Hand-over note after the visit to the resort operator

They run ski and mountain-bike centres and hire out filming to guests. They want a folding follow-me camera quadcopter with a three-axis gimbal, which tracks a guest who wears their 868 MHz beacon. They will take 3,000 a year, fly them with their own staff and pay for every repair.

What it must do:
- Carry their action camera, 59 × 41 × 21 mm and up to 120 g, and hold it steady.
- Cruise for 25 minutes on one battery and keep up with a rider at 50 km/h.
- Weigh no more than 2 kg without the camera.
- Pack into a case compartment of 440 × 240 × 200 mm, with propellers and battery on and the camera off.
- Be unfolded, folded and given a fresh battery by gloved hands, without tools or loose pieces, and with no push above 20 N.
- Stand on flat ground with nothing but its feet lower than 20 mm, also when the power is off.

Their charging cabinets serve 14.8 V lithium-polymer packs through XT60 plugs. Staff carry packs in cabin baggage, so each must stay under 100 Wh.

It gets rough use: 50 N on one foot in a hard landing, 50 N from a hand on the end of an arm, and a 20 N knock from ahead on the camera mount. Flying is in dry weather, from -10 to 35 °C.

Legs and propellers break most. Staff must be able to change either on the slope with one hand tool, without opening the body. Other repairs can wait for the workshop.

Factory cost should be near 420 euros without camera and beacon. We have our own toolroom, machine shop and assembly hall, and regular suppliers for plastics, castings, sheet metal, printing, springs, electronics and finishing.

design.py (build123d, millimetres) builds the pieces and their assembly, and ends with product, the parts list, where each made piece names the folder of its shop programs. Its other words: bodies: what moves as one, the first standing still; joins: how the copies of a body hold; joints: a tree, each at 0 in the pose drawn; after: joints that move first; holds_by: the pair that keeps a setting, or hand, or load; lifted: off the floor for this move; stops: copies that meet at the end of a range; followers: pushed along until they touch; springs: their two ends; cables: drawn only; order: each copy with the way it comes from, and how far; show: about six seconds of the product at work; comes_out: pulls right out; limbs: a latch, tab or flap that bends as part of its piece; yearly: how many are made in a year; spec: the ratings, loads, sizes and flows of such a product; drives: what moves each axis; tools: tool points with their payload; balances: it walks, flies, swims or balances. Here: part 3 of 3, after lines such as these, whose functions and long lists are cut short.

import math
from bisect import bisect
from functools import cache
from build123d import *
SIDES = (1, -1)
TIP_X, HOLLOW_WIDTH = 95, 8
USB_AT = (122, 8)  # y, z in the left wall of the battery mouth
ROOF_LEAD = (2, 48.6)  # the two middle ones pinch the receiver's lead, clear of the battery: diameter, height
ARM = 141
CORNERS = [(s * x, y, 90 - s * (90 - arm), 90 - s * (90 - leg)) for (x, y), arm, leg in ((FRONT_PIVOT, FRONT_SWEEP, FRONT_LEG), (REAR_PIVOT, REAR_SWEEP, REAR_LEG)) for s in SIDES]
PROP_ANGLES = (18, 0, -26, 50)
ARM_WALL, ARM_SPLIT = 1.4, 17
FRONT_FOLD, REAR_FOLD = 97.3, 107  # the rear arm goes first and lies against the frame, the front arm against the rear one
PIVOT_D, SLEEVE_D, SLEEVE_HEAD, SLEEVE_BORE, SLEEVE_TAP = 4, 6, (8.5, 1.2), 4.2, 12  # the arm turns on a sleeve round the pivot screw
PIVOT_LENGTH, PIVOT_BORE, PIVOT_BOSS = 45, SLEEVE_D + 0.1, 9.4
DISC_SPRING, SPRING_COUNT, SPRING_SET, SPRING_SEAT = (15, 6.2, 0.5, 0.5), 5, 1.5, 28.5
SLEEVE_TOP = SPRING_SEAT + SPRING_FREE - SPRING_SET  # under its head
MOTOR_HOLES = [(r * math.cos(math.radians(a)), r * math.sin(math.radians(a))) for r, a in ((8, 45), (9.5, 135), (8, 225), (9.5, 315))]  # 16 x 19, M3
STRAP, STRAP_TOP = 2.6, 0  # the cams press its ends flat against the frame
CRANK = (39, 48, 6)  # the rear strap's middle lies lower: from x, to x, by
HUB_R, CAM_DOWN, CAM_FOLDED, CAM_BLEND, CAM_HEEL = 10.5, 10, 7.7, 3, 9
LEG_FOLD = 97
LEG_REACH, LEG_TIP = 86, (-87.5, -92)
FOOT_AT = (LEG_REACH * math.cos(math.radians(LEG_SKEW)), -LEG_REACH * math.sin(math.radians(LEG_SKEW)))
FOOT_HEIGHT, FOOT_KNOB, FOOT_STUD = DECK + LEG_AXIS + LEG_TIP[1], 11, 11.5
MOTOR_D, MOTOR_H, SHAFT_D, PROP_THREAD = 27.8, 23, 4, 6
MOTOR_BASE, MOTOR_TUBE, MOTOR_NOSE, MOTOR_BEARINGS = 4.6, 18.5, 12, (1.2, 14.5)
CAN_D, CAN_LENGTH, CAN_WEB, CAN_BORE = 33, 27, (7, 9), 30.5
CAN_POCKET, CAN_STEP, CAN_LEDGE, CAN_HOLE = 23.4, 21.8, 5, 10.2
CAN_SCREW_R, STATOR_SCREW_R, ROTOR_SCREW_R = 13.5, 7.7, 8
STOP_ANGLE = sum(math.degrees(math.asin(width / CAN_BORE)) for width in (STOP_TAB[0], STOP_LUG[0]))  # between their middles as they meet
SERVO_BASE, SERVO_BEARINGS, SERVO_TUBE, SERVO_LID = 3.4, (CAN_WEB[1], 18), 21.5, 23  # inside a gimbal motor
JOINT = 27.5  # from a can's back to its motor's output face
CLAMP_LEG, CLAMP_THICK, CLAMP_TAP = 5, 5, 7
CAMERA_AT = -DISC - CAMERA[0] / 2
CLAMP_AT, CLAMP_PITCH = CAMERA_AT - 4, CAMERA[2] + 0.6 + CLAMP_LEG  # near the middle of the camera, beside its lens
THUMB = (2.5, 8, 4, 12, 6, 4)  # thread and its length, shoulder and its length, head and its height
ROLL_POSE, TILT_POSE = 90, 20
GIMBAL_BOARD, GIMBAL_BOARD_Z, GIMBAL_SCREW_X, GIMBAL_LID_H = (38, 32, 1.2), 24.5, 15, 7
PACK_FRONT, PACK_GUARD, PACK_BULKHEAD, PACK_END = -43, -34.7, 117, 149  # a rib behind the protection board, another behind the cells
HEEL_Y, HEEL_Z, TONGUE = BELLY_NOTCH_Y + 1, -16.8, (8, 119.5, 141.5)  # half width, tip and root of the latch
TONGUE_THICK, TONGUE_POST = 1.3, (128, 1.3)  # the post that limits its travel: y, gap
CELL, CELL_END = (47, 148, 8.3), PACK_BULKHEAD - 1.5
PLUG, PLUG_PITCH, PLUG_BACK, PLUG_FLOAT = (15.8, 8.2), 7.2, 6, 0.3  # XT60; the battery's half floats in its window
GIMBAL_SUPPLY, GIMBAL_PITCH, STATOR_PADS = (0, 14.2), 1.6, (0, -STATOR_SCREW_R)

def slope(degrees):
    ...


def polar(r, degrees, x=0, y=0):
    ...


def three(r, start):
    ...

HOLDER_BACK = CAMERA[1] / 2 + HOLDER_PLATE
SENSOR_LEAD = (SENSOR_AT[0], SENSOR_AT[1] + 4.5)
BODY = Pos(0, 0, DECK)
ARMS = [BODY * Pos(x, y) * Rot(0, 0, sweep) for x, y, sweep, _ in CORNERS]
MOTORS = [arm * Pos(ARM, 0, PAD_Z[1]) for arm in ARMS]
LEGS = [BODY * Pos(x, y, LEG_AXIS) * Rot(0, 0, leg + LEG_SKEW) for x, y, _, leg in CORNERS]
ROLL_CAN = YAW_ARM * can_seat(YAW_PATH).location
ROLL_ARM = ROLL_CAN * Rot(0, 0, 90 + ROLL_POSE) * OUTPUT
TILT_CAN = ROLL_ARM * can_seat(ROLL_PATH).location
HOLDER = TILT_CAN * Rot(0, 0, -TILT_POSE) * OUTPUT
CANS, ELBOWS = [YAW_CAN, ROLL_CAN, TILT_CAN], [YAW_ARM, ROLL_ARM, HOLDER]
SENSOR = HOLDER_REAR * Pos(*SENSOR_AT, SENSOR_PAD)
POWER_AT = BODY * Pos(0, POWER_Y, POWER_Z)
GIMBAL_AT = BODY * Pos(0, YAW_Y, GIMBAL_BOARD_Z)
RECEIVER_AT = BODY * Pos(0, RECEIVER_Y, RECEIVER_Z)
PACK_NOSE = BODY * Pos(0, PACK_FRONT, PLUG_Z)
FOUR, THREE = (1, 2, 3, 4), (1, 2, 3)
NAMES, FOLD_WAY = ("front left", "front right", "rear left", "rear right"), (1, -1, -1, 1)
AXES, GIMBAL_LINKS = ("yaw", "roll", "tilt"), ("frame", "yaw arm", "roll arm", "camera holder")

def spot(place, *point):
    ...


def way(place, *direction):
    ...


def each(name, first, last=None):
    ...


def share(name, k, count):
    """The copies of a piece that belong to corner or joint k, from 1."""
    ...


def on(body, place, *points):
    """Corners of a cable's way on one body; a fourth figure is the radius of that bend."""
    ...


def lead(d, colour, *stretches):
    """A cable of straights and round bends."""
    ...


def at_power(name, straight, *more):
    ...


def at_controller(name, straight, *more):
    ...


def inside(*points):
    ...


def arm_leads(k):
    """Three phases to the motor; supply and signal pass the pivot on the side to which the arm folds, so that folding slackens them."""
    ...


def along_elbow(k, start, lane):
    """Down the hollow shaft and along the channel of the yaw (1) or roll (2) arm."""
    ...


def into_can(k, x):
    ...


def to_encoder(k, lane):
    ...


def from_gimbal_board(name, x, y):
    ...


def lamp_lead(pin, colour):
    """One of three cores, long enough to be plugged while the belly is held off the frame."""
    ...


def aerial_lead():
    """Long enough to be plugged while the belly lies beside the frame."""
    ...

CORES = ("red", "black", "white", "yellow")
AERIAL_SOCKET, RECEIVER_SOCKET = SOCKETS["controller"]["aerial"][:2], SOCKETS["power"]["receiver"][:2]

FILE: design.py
CABLES = [
    *[cable for k in FOUR for cable in arm_leads(k)],
    lead(3, "black", at_controller("power", 6.5), at_power("controller", 6.5)[::-1]),
    *[lamp_lead(pin, colour) for pin, colour in zip((-1, 0, 1), CORES)],
    lead(2, "black", at_controller("usb", 55), inside((0, 67, -3.8), (0, 104, -3.8), (19, 116, -8), (33, USB_AT[0], -8), (33, USB_AT[0], 0))),
    lead(ROOF_LEAD[0], "black", on("frame", POWER_AT, *[(*RECEIVER_SOCKET, z) for z in (5.9, 26)]), inside((0, -56, ROOF_LEAD[1]), (0, 16, ROOF_LEAD[1])), on("frame", RECEIVER_AT, (0, -20, -2.4), (0, -6, -2.4))),
    *[lead(1.1, colour, at_power("gimbal", 4, 2.5 * pin, 3), inside((7.5, -117, 9.5 + 1.5 * pin), (7.5 - 1.4 * pin, -128, 12)),
           on("frame", GIMBAL_AT, (1 - 1.4 * pin, 25, 3.4), (-GIMBAL_PITCH * pin, GIMBAL_SUPPLY[1], GIMBAL_BOARD[2] + 0.5))) for pin, colour in zip((1.5, 0.5, -0.5, -1.5), CORES)],
    aerial_lead(),
    lead(1.1, "black", from_gimbal_board("yaw", -1.3, 0.7), to_encoder(1, 1)),
    lead(1.1, "black", from_gimbal_board("roll", 0.8, -0.5), along_elbow(1, (0.8, -0.5), 1.05), to_encoder(2, 1.05)),
    lead(1.1, "black", from_gimbal_board("tilt", -0.8, -0.5), along_elbow(1, (-0.8, -0.5), -1.05), into_can(2, -0.8), along_elbow(2, (-0.8, 0), -0.8), to_encoder(3, -0.8)),
    lead(1, "black", from_gimbal_board("sensor", 0, 0.8), along_elbow(1, (0, 0.8), 0), into_can(2, 0.4), along_elbow(2, (0.4, 0), 0.4), into_can(3, 0.2),
         on("camera holder", HOLDER, (0, 0, -3), (0, HOLDER_BACK - 2.2, -3), (0, HOLDER_BACK - 2.2, SENSOR_LEAD[1] + 0.9), (0, HOLDER_BACK + 1, SENSOR_LEAD[1] - 0.6))),
    *[lead(1.2, "black", on(GIMBAL_LINKS[k], CANS[k], (*STATOR_PADS, 12.8), (*STATOR_PADS, CAN_LEDGE))) for k in range(3)],
    *[lead(1, colour, on("battery", BODY, (s * (-1) ** k * 12, CELL_END - CELL[1], 8 + 7.5 * k), (s * (-1) ** k * 12, PACK_FRONT + PLUG_BACK + 1.6, 8 + 7.5 * k)))
      for k in range(4) for s, colour in zip(SIDES, ("red", "black"))],
]

PROPELLERS = ("Anticlockwise propeller-1", "Clockwise propeller-1", "Clockwise propeller-2", "Anticlockwise propeller-2")
STRAPS = ("Front strap-1", "Front strap-1", "Rear strap-1", "Rear strap-1")
FOLD, LOCK_LIFT, LATCH_LIFT = (FRONT_FOLD, FRONT_FOLD, REAR_FOLD, REAR_FOLD), 2.4, 4.6
YAW_STOPS = [round(2 * STOP_ANGLE - 180, 1), 180]
UP, DOWN = [0, 0, 1], [0, 0, -1]
BLACK, ORANGE, GREEN = "#2a2b2d plastic", "#f5821f plastic", "green"
MOTOR = "brushless outrunner motor 2212, 800 rpm/V, 14.8 V 15 A 220 W, M6 nose of the propeller's hand"
GIMBAL_MOTOR = "brushless gimbal motor 2208, hollow shaft with ring magnet, 14.8 V 0.8 A"
ELBOW_COPIES, OVER_GIMBAL = ("Yaw arm-1", "Roll arm-1", "Camera holder-1"), each("Belly screw", 8, 9)


def made(name, material, finish, **more):
    return {name: {"folder": name.lower().replace(" ", "_"), "material": material, "finish": finish, **more}}


def bought(name, what, finish, material, grams, **more):
    return {name: {"bought": what, "finish": finish, "material": material, "grams": grams, **more}}


def thread(male, d, pitch, start, end):
    return {"male": male, "d": d, "pitch": pitch, "from": list(start), "to": list(end)}


def rotor_fixed(k):
    return [f"Motor base-{k}", f"Motor stator-{k}", *share("Motor bearing", k, 2)]


def rotor_moving(k):
    return [f"Motor bell-{k}", f"Motor magnets-{k}"]


def servo_fixed(k):
    return [f"Gimbal motor base-{k}", f"Gimbal motor stator-{k}", *share("Gimbal motor bearing", k, 2)]


def servo_moving(k):
    return [f"Gimbal motor bell-{k}", f"Gimbal motor magnets-{k}"]


def can_parts(k):
    return [f"Motor can-{k}", f"Encoder board-{k}", *servo_fixed(k), *share("Stator screw", k, 3)]


def leg_ready(k):
    """Before a leg folds: the gimbal is turned to its stop, and the front right and rear left legs go before their partners."""
    return {**({"yaw": YAW_STOPS[1]} if k < 3 else {}), **({f"{NAMES[{1: 1, 4: 2}[k]]} leg": LEG_FOLD} if k in (1, 4) else {})}


def lock(k):
    """The end of a strap, which bends away from the arm when the leg's cam lets it."""
    x, y, _, _ = CORNERS[k - 1]
    side = math.copysign(1, x)
    root, ends = x - side * 41, sorted((x - side * 41, side * TIP_X))
    return {"name": f"{NAMES[k - 1]} lock", "of": STRAPS[k - 1], "box": [[ends[0], y - 40, -12], [ends[1], y + 40, 5]],
            "at": spot(BODY, root, y - side * 41 * slope(CORNERS[k - 1][3]), STRAP_TOP - STRAP / 2 - CRANK[2] * (y > 0)), "axis": [0, side, 0], "range": [0, LOCK_LIFT],
            "after": {**leg_ready(k), f"{NAMES[k - 1]} leg": LEG_FOLD}}


def unlocked(k):
    """An arm may fold: its leg has let go, and its propeller lies along it."""
    along = CORNERS[k - 1][2] - PROP_ANGLES[k - 1] + 5 * FOLD_WAY[k - 1] * (k < 3)
    return {**leg_ready(k), f"{NAMES[k - 1]} leg": LEG_FOLD, f"{NAMES[k - 1]} lock": LOCK_LIFT, f"{NAMES[k - 1]} rotor": round(along) % 180}


def folding(k):
    """A rear arm folds first, past the front propeller, which is turned out of its way; the front arm then shuts it in."""
    if k < 3:
        return {**unlocked(k + 2), f"{NAMES[k + 1]} fold": REAR_FOLD, **unlocked(k)}
    (x, y, _, _), (front_x, front_y, sweep, _) = CORNERS[k - 1], CORNERS[k - 3]
    hub = polar(ARM, sweep, front_x, front_y)
    across = math.degrees(math.atan2(hub[1] - y, hub[0] - x)) + 90
    return {**unlocked(k), f"{NAMES[k - 3]} rotor": round(across - PROP_ANGLES[k - 3]) % 180}


def put(copies, place, direction, travel):
    return {"put": copies if isinstance(copies, list) else [copies], "from": way(place, *direction), "travel": travel}


def arm_steps(k):
    """The motor's leads go through the open arm top and are plugged before the arm is closed."""
    return {"group": f"arm {k}", "steps": [
        {"put": [f"Arm bottom-{k}"]}, put(f"Speed controller-{k}", BODY, UP, 15),
        {"group": f"motor {k}", "steps": [{"put": [f"Arm top-{k}"]}, put(rotor_fixed(k) + rotor_moving(k), BODY, UP, 15)]},
        put(share("Bullet plug", k, 3), BODY, UP, 15), put(f"@motor {k}", BODY, UP, 15),
        put(share("Arm screw", k, 2), BODY, DOWN, 25), put(share("Motor screw", k, 4), BODY, DOWN, 20)]}


def leg_steps(k):
    return {"group": f"leg {k}", "steps": [
        {"put": [f"Leg-{k}"]}, put(f"Barrel pin-{k}", LEGS[k - 1], (0, 1, 0), 20), put(f"Foot-{k}", BODY, DOWN, 20), put(f"Foot nut-{k}", BODY, UP, 15)]}


def drive_steps(k):
    at = CANS[k - 1]
    return {"group": f"{AXES[k - 1]} drive", "steps": [
        {"put": [f"Motor can-{k}"]}, put(servo_fixed(k) + servo_moving(k), at, UP, 25), put(share("Stator screw", k, 3), at, DOWN, 15), put(f"Encoder board-{k}", at, DOWN, 10)]}


def spun(turns):
    return {f"{name} rotor": turns * 360 * hand for name, hand in zip(NAMES, (1, -1, -1, 1))}


product = {
    "name": "Follow-me camera quadcopter",
    "yearly": 3000,
    "pieces": {
        **made("Frame", "PC-ABS", ORANGE), **made("Top shell", "PC-ABS", BLACK), **made("Belly shell", "PC-ABS", BLACK),
        **made("Front strap", "acetal (POM)", BLACK), **made("Rear strap", "acetal (POM)", BLACK),
        **made("Arm top", "PA6-GF30", ORANGE), **made("Arm bottom", "PA6-GF30", ORANGE), **made("Leg", "PA6-GF30", BLACK),
        **made("Clockwise propeller", "PA6-GF30", BLACK), **made("Anticlockwise propeller", "PA6-GF30", BLACK),
        **made("Barrel pin", "aluminium 7075-T6", "aluminium"),
        **made("Pivot sleeve", "aluminium 7075-T6", "aluminium", threads=[thread(False, PIVOT_D, 0.7, (0, 0, SLEEVE_HEAD[1]), (0, 0, SLEEVE_HEAD[1] - SLEEVE_TAP))]),
        **made("Controller lid", "PC-ABS", BLACK), **made("Gimbal lid", "PC-ABS", BLACK), **made("Sensor lid", "PC-ABS", BLACK), **made("Lamp lens", "PC", "white plastic"),
        **made("Battery tray", "PC-ABS V0", BLACK), **made("Battery lid", "PC-ABS V0", BLACK),
        **made("Damper plate", "PA6-GF30", BLACK), **made("Motor can", "aluminium 6061-T6", "black anodised"),
        **made("Yaw arm", "aluminium A380", "black paint"), **made("Roll arm", "aluminium A380", "black paint"),
        **made("Camera holder", "aluminium A380", "black paint"),
        **made("Clamp bar", "aluminium 6061-T6", "black anodised", threads=[thread(False, 2.5, 0.45, (s * CLAMP_PITCH / 2, 0, CLAMP_THICK / 2), (s * CLAMP_PITCH / 2, CLAMP_TAP, CLAMP_THICK / 2)) for s in SIDES]),
        **made("Thumb screw", "brass C360", "nickel", threads=[thread(True, 2.5, 0.45, (0, 0, -THUMB[1]), (0, 0, -1.5))]),
        **made("Flight controller", "FR4", GREEN), **made("Power board", "FR4", GREEN), **made("Speed controller", "FR4", GREEN), **made("Gimbal controller", "FR4", GREEN),
        **made("Encoder board", "FR4", GREEN), **made("Sensor board", "FR4", GREEN), **made("Lamp board", "FR4", GREEN),
        **bought("Motor base", MOTOR, "black paint", "aluminium", 7, threads=[thread(False, 3, 0.5, (x, y, 0), (x, y, MOTOR_BASE)) for x, y in MOTOR_HOLES]),
        **bought("Motor stator", MOTOR, "copper", "steel", 22), **bought("Motor bearing", MOTOR, "steel", "steel", 1.2), **bought("Motor magnets", MOTOR, "steel", "steel", 12),
        **bought("Motor bell", MOTOR, "black paint", "aluminium", 10, threads=[thread(True, PROP_THREAD, 1, (0, 0, MOTOR_H), (0, 0, MOTOR_H + MOTOR_NOSE))]),
        **bought("Gimbal motor base", GIMBAL_MOTOR, "black paint", "aluminium", 5, threads=[thread(False, 2, 0.4, (x, y, CAN_WEB[1]), (x, y, CAN_WEB[1] + SERVO_BASE)) for x, y in three(STATOR_SCREW_R, 90)]),
        **bought("Gimbal motor stator", GIMBAL_MOTOR, "copper", "steel", 12), **bought("Gimbal motor bearing", GIMBAL_MOTOR, "steel", "steel", 1),
        **bought("Gimbal motor magnets", GIMBAL_MOTOR, "steel", "steel", 7),
        **bought("Gimbal motor bell", GIMBAL_MOTOR, "black paint", "aluminium", 8, threads=[thread(False, 2, 0.4, (x, y, JOINT), (x, y, SERVO_LID)) for x, y in three(ROTOR_SCREW_R, 270)]),
        **bought("Damper", "gimbal damper ball, silicone 40 Shore A", "black rubber", "silicone", 1.4),
        **bought("Lead bush", "polyamide tube 8 x 7, cut as a grommet", "black plastic", "PA6", 0.02),
        **bought("Disc springs", "stack of five disc springs DIN 2093 15 x 6.2 x 0.5 in series, free length 5, 255 N at 3.5", "blackened steel", "spring steel", 2.8),
        **bought("Bullet plug", "2 mm gold bullet plug and socket 20 A, sleeved", "black plastic", "brass", 0.5),
        **bought("Foam strip", "self-adhesive polyurethane foam strip 12 x 120 x 4", "dark grey plastic", "foam", 0.3),
        **bought("Foot", "M5 thumbscrew with long lobed knob", BLACK, "PC", 6, threads=[thread(True, 5, 0.8, (0, 0, 0), (0, 0, FOOT_STUD))]),
        **bought("Satellite receiver", "GNSS receiver module with patch aerial and compass, 5 V 50 mA", GREEN, "FR4", 14),
        **bought("Aerial", "868 MHz self-adhesive board aerial with coaxial lead", "black plastic", "FR4", 1),
        **bought("USB socket", "mini USB B socket, overmoulded, with lead", "black plastic", "PVC", 2),
        **bought("Cell", "lithium-polymer pouch cell 3.7 V 6000 mAh 15 C", "aluminium", "aluminium", 122),
        **bought("Protection board", "4S protection and balancing board 100 A with thermistor", GREEN, "FR4", 11),
        **bought("Battery socket", "XT60 socket 60 A", "yellow plastic", "PA6", 4), **bought("Battery plug", "XT60PW board plug 60 A", "yellow plastic", "PA6", 4),
        **{name: {"bought": "TAPPING 2.2x8", "finish": "blackened steel"} for name in ("Frame screw", "Belly screw", "Strap screw", "Arm screw", "Lid screw")},
        "Board screw": {"bought": "TAPPING 2.2x6.5"},
        # Motor, pivot, plate, sensor, stator, rotor, can and thumb screws come with a dry thread-locking patch
        "Motor screw": {"bought": "ISO4762 M3x12", "finish": "blackened steel"}, "Pivot screw": {"bought": f"ISO4762 M4x{PIVOT_LENGTH}", "finish": "blackened steel"},
        "Foot nut": {"bought": "ISO7040 M5"},
        "Plate screw": {"bought": "ISO7045 M2x6"}, "Sensor screw": {"bought": "ISO7045 M2x6"}, "Stator screw": {"bought": "ISO10642 M2x5"},
        "Rotor screw": {"bought": "ISO10642 M2x8"}, "Can screw": {"bought": "ISO10642 M2x8"},
    },

    "bodies": {
        "frame": ["Frame-1"],
        **{f"{NAMES[k - 1]} arm": [f"Arm top-{k}", f"Arm bottom-{k}", f"Speed controller-{k}", *share("Bullet plug", k, 3), *share("Arm screw", k, 2), *share("Motor screw", k, 4), *rotor_fixed(k)] for k in FOUR},
        **{f"{NAMES[k - 1]} pivot": [f"Pivot sleeve-{k}", f"Pivot screw-{k}", f"Barrel pin-{k}"] for k in FOUR},
        **{f"{NAMES[k - 1]} propeller": [*rotor_moving(k), PROPELLERS[k - 1]] for k in FOUR},
        **{f"{NAMES[k - 1]} lever": [f"Leg-{k}", f"Foot-{k}", f"Foot nut-{k}"] for k in FOUR},
        **{GIMBAL_LINKS[k]: [ELBOW_COPIES[k - 1], f"Lead bush-{k}", *servo_moving(k), *share("Rotor screw", k, 3), *share("Can screw", k, 3), *can_parts(k + 1)] for k in (1, 2)},
        "camera holder": ["Camera holder-1", *each("Lead bush", 3, 4), *servo_moving(3), *share("Rotor screw", 3, 3), "Clamp bar-1", *each("Thumb screw", 1, 2), "Sensor board-1", "Sensor lid-1", *each("Sensor screw", 1, 2)],
        "battery": ["Battery tray-1", "Battery lid-1", *each("Cell", 1, 4), *each("Foam strip", 1, 2), "Battery socket-1", "Protection board-1"],
    },
    "joins": [
        *[[f"Damper-{k}", seat, "snap"] for k in FOUR for seat in ("Belly shell-1", "Damper plate-1")],
        *[[f"Encoder board-{k}", f"Motor can-{k}", "glue"] for k in THREE],
        *[[f"Lead bush-{k}", seat, "glue"] for k, seat in zip(FOUR, (*ELBOW_COPIES, "Camera holder-1"))],
        ["Lamp lens-1", "Belly shell-1", "glue"], ["Aerial-1", "Belly shell-1", "glue"], ["USB socket-1", "Frame-1", "glue"], ["Battery plug-1", "Power board-1", "solder"],
        # The cells are held by double-sided tape; the weld is ultrasonic, and the ridge on the tray that melts in it is left out
        ["Cell-1", "Battery tray-1", "glue"], *[[f"Cell-{k + 1}", f"Cell-{k}", "glue"] for k in THREE], *[[strip, "Battery lid-1", "glue"] for strip in each("Foam strip", 1, 2)],
        ["Battery socket-1", "Protection board-1", "solder"], ["Battery lid-1", "Battery tray-1", "weld"],
    ],
    "limbs": [*[lock(k) for k in FOUR],
              {"name": "battery latch", "of": "Battery tray-1", "box": [[-TONGUE[0] - 0.5, TONGUE[1] - 1, HEEL_Z - 2], [TONGUE[0] + 0.5, TONGUE[2] - 0.5, HEEL_Z + 2]],
               "at": spot(BODY, 0, TONGUE[2] - 0.5, HEEL_Z + TONGUE_THICK / 2), "axis": [-1, 0, 0], "range": [0, LATCH_LIFT]}],
    "joints": [
        *[{"name": f"{NAMES[k - 1]} fold", "type": "hinge", "on": "frame", "moves": f"{NAMES[k - 1]} arm", "at": spot(ARMS[k - 1], 0, 0, ARM_SPLIT), "axis": [0, 0, FOLD_WAY[k - 1]],
           "range": [0, FOLD[k - 1]], "after": folding(k), "holds_by": [f"{NAMES[k - 1]} lock", f"Arm bottom-{k}"]} for k in FOUR],
        *[{"name": f"{NAMES[k - 1]} rotor", "type": "hinge", "on": f"{NAMES[k - 1]} arm", "moves": f"{NAMES[k - 1]} propeller", "at": spot(MOTORS[k - 1], 0, 0, 10), "axis": UP} for k in FOUR],
        # The springs pull sleeve, screw and barrel pin up, and with them the leg's cam against the strap: 13 N at the foot fold a leg, and 5 N open it.
        *[{"name": f"{NAMES[k - 1]} spring", "type": "slide", "on": "frame", "moves": f"{NAMES[k - 1]} pivot", "at": spot(ARMS[k - 1], 0, 0, ARM_SPLIT), "axis": UP,
           "range": [CAM_DOWN - HUB_R, SPRING_SET]} for k in FOUR],
        *[{"name": f"{NAMES[k - 1]} leg", "type": "hinge", "on": f"{NAMES[k - 1]} pivot", "moves": f"{NAMES[k - 1]} lever", "at": spot(LEGS[k - 1], 0, 0, 0), "axis": way(LEGS[k - 1], 0, 1, 0),
           "range": [0, LEG_FOLD], "lifted": True, "holds_by": [f"{NAMES[k - 1]} lock", f"Leg-{k}"], "after": leg_ready(k)} for k in FOUR],
        # A tab and a lug keep each axis to less than one turn. Roll runs from the stop on which it has fallen to 40 degrees past level.
        *[{"name": AXES[k], "type": "hinge", "on": GIMBAL_LINKS[k], "moves": GIMBAL_LINKS[k + 1], "at": spot(CANS[k], 0, 0, 15), "axis": way(CANS[k], 0, 0, sense), "range": span}
          for k, (sense, span) in enumerate(((-1, YAW_STOPS), (1, [0, ROLL_POSE + 40]), (1, [TILT_POSE - 130, TILT_POSE + 45])))],
        {"name": "battery out", "type": "slide", "on": "frame", "moves": "battery", "at": spot(PACK_NOSE, 0, 0, 0), "axis": [0, 1, 0], "range": [0, 200], "comes_out": True,
         "after": {"battery latch": LATCH_LIFT}, "holds_by": ["Battery tray-1", "Belly shell-1"]},
    ],
    "stops": [
        *[{"joint": f"{NAMES[k - 1]} fold", "at": at, "between": [f"Arm top-{k}", other]} for k in FOUR for at, other in ((0, "Frame-1"), (FOLD[k - 1], f"Arm top-{k + 2}" if k < 3 else "Frame-1"))],
        *[{"joint": f"{NAMES[k - 1]} leg", "at": at, "between": [f"Leg-{k}", other]} for k in FOUR for at, other in ((0, f"{NAMES[k - 1]} lock"), (LEG_FOLD, "Belly shell-1"))],
        *[{"joint": f"{NAMES[k - 1]} spring", "at": SPRING_SET, "between": [f"Pivot sleeve-{k}", "Top shell-1"]} for k in FOUR],
        *[{"joint": "yaw", "at": at, "between": ["Yaw arm-1", "Motor can-1"]} for at in YAW_STOPS], {"joint": "roll", "at": 0, "between": ["Roll arm-1", "Motor can-2"]},
    ],
    "followers": [{"joint": f"{NAMES[k - 1]} spring", "between": [f"Leg-{k}", f"{NAMES[k - 1]} lock"], "toward": 1} for k in FOUR],
    "springs": [{"copy": f"Disc springs-{k}", "from": ["frame", spot(ARMS[k - 1], 0, 0, SPRING_SEAT)], "to": [f"{NAMES[k - 1]} pivot", spot(ARMS[k - 1], 0, 0, SLEEVE_TOP)]} for k in FOUR],
    "drives": [
        *[{"joint": f"{NAMES[k - 1]} rotor", "by": [f"Motor stator-{k}", f"Motor bell-{k}"], "rated": 0.1, "peak": 0.17, "speed": 54000} for k in FOUR],
        *[{"joint": AXES[k - 1], "by": [f"Gimbal motor stator-{k}", f"Gimbal motor bell-{k}"], "rated": 0.05, "peak": 0.08, "speed": 130} for k in THREE],
    ],
    "tools": [{"on": "Camera holder-1", "at": spot(HOLDER, 0, 0, CAMERA_AT), "payload_kg": 0.12}],
    "balances": True,
    # Rails: 14.8 V from four cells through the protection board (100 A) and the XT60 to the power board, whose shunt lets the flight controller hold the current to 60 A
    #   on a full pack; 5 V, 2 A, from that board's converter; 3.3 V from a regulator on the flight controller (0.3 A), which the USB socket feeds when the battery is out,
    #   from a converter on the gimbal controller (0.1 A), and from a regulator on each speed controller.
    # Rotor motors, 4 A in a hover and 15 A at most: the speed controller in the arm, by three bullet plugs and the motor's own silicone leads, which warm by 40 K at full throttle.
    #   It takes 14.8 V by a red and a black 2.2 mm lead from an XT30, which two ribs pinch in the arm's root, and its signal by the white pair,
    #   at the front through the power board, at the rear straight from the flight controller.
    # Gimbal motors, 0.8 A each, and their encoders: one DRV8313 each on the gimbal controller, by a seven-core lead to the encoder board and on to the stator.
    #   The gimbal controller takes 14.8 V through a 3 A fuse and plug, and its commands, by four 1.1 mm cores. The camera's gyroscope has the 1 mm lead.
    # Flight controller: 5 V and all signals by the twelve-core lead from the power board; leads of its own to lamp, USB socket and aerial.
    # Satellite receiver and compass: 5 V and data by the six-core lead from the power board.
    # There are no brakes, fans or stop button: the beacon disarms the motors, and pulling the battery cuts every rail.
    "cables": CABLES,
    "order": [
        {"put": ["Frame-1"]},
        put("USB socket-1", BODY, DOWN, 25),
        {"group": "power", "steps": [{"put": ["Power board-1"]}, put("Battery plug-1", BODY, UP, 10)]},
        put("@power", BODY, UP, 40), put(each("Board screw", 1, 4), BODY, UP, 35),
        # The front arms are plugged in from above while the frame is still open.
        *[step for k in FOUR for step in (arm_steps(k), put(f"@arm {k}", BODY, (SIDES[(k - 1) % 2], 0, 0), 50))],
        put(each("Disc springs", 1, 4), BODY, UP, 15), put(each("Pivot sleeve", 1, 4), BODY, UP, 60),
        {"group": "roof", "steps": [{"put": ["Top shell-1"]}, put("Satellite receiver-1", BODY, DOWN, 40), put(each("Board screw", 5, 6), BODY, DOWN, 40)]},
        put("@roof", BODY, UP, 40), put(each("Frame screw", 1, 4), BODY, DOWN, 50),
        put("Rear strap-1", BODY, DOWN, 25),
        # The gimbal is built from the camera upward; the plugs of its leads are drawn one by one through each shaft before that can is screwed on.
        *[drive_steps(k) for k in THREE],
        {"group": "holder", "steps": [
            {"put": ["Camera holder-1"]}, put("Lead bush-3", HOLDER, UP, 10), put("Lead bush-4", SENSOR, UP, 10),
            put("Sensor board-1", SENSOR, UP, 10), put("Sensor lid-1", SENSOR, UP, 10), put(each("Sensor screw", 1, 2), SENSOR, UP, 12),
            put("@tilt drive", HOLDER, UP, 10), put(share("Rotor screw", 3, 3), HOLDER, DOWN, 12),
            put("Clamp bar-1", SENSOR, DOWN, 15), put(each("Thumb screw", 1, 2), SENSOR, UP, 12)]},
        {"group": "camera head", "steps": [
            {"put": ["Roll arm-1"]}, put("Lead bush-2", ROLL_ARM, UP, 10), put("@roll drive", ROLL_ARM, UP, 10), put(share("Rotor screw", 2, 3), ROLL_ARM, DOWN, 12),
            put("@holder", ROLL_ARM, DOWN, 50), put(share("Can screw", 2, 3), TILT_CAN, DOWN, 12)]},
        {"group": "gimbal", "steps": [
            {"put": ["Yaw arm-1"]}, put("Lead bush-1", BODY, UP, 10), put("@yaw drive", BODY, UP, 10), put(share("Rotor screw", 1, 3), BODY, DOWN, 15),
            put("@camera head", ROLL_CAN, UP, 90), put(share("Can screw", 1, 3), ROLL_CAN, DOWN, 12)]},
        {"group": "belly", "steps": [
            {"put": ["Belly shell-1"]}, put(["Lamp lens-1", "Aerial-1"], BODY, UP, 30), put("Lamp board-1", BODY, UP, 25), put(each("Board screw", 7, 8), BODY, UP, 25),
            put("Front strap-1", BODY, UP, 25), put(each("Strap screw", 1, 2), BODY, UP, 25),
            put(each("Damper", 1, 4), BODY, UP, 25), put("Damper plate-1", BODY, UP, 25), put("@gimbal", BODY, DOWN, 50), put(each("Plate screw", 1, 3), BODY, UP, 20),
            put("Gimbal controller-1", BODY, UP, 20), put("Gimbal lid-1", BODY, UP, 20), put(each("Lid screw", 5, 6), BODY, UP, 20)]},
        # The aerial's lead is pressed onto the flight controller before that is screwed down; lamp and gimbal are plugged as the belly comes on.
        put("Flight controller-1", BODY, DOWN, 15), put("Controller lid-1", BODY, DOWN, 15), put(each("Lid screw", 1, 4), BODY, DOWN, 25),
        put("@belly", BODY, DOWN, 70), put([screw for screw in each("Belly screw", 1, 12) if screw not in OVER_GIMBAL], BODY, DOWN, 75),
        {"put": OVER_GIMBAL, "path": [[0, 0, -53], [35, 0, 0], [0, 0, -25]]},  # the gimbal is turned aside for the driver
        *[step for k in FOUR for step in (leg_steps(k), put(f"@leg {k}", BODY, DOWN, 30))], put(each("Pivot screw", 1, 4), BODY, DOWN, 60),
        {"group": "battery", "steps": [
            {"put": ["Battery tray-1"]}, *[put(f"Cell-{k}", BODY, UP, 25) for k in FOUR],
            {"group": "guard", "steps": [{"put": ["Protection board-1"]}, put("Battery socket-1", BODY, (0, -1, 0), 10)]},
            put("@guard", BODY, UP, 40),
            {"group": "battery lid", "steps": [{"put": ["Battery lid-1"]}, put(each("Foam strip", 1, 2), BODY, DOWN, 30)]}, put("@battery lid", BODY, UP, 30)]},
        put("@battery", BODY, (0, 1, 0), 210),
        put(list(PROPELLERS), BODY, UP, 20),
    ],
    "show": [
        {"move": {"tilt": TILT_POSE}, "seconds": 0.6},
        {"move": {"roll": ROLL_POSE}, "seconds": 0.7},
        {"move": {**spun(3), "tilt": TILT_POSE - 70, "roll": ROLL_POSE + 15}, "seconds": 1.3, "steady": True},
        {"move": {**spun(6), "yaw": 80, "tilt": TILT_POSE - 30, "roll": ROLL_POSE}, "seconds": 1.3, "steady": True},
        {"move": {**spun(10), "yaw": -80, "roll": ROLL_POSE - 20, "tilt": TILT_POSE}, "seconds": 1.6, "steady": True},
        {"move": {**spun(12), "yaw": 0, "roll": ROLL_POSE}, "seconds": 0.9, "steady": True},
    ],
    # Mass: an estimate of 1600 g, and 30 g for the four feet. Power and time hold at the best cruising speed; hovering with the camera takes 230 W.
    "spec": {"grams": 1630, "volts": 14.8, "watts": 200, "run_hours": 0.42, "loads": [
        {"on": "Motor base-1", "newtons": 11, "way": UP, "at": spot(MOTORS[0], 0, 0, 0)},
        {"on": "Arm top-3", "newtons": 50, "way": DOWN, "at": spot(MOTORS[2], 0, 0, 0)},
        {"on": "Leg-1", "newtons": 50, "way": UP, "at": spot(LEGS[0], *FOOT_AT, LEG_TIP[1])},
        {"on": "Camera holder-1", "newtons": 20, "way": [0, 1, 0], "at": spot(HOLDER, 0, HOLDER_BACK, CLAMP_AT)}]},
}
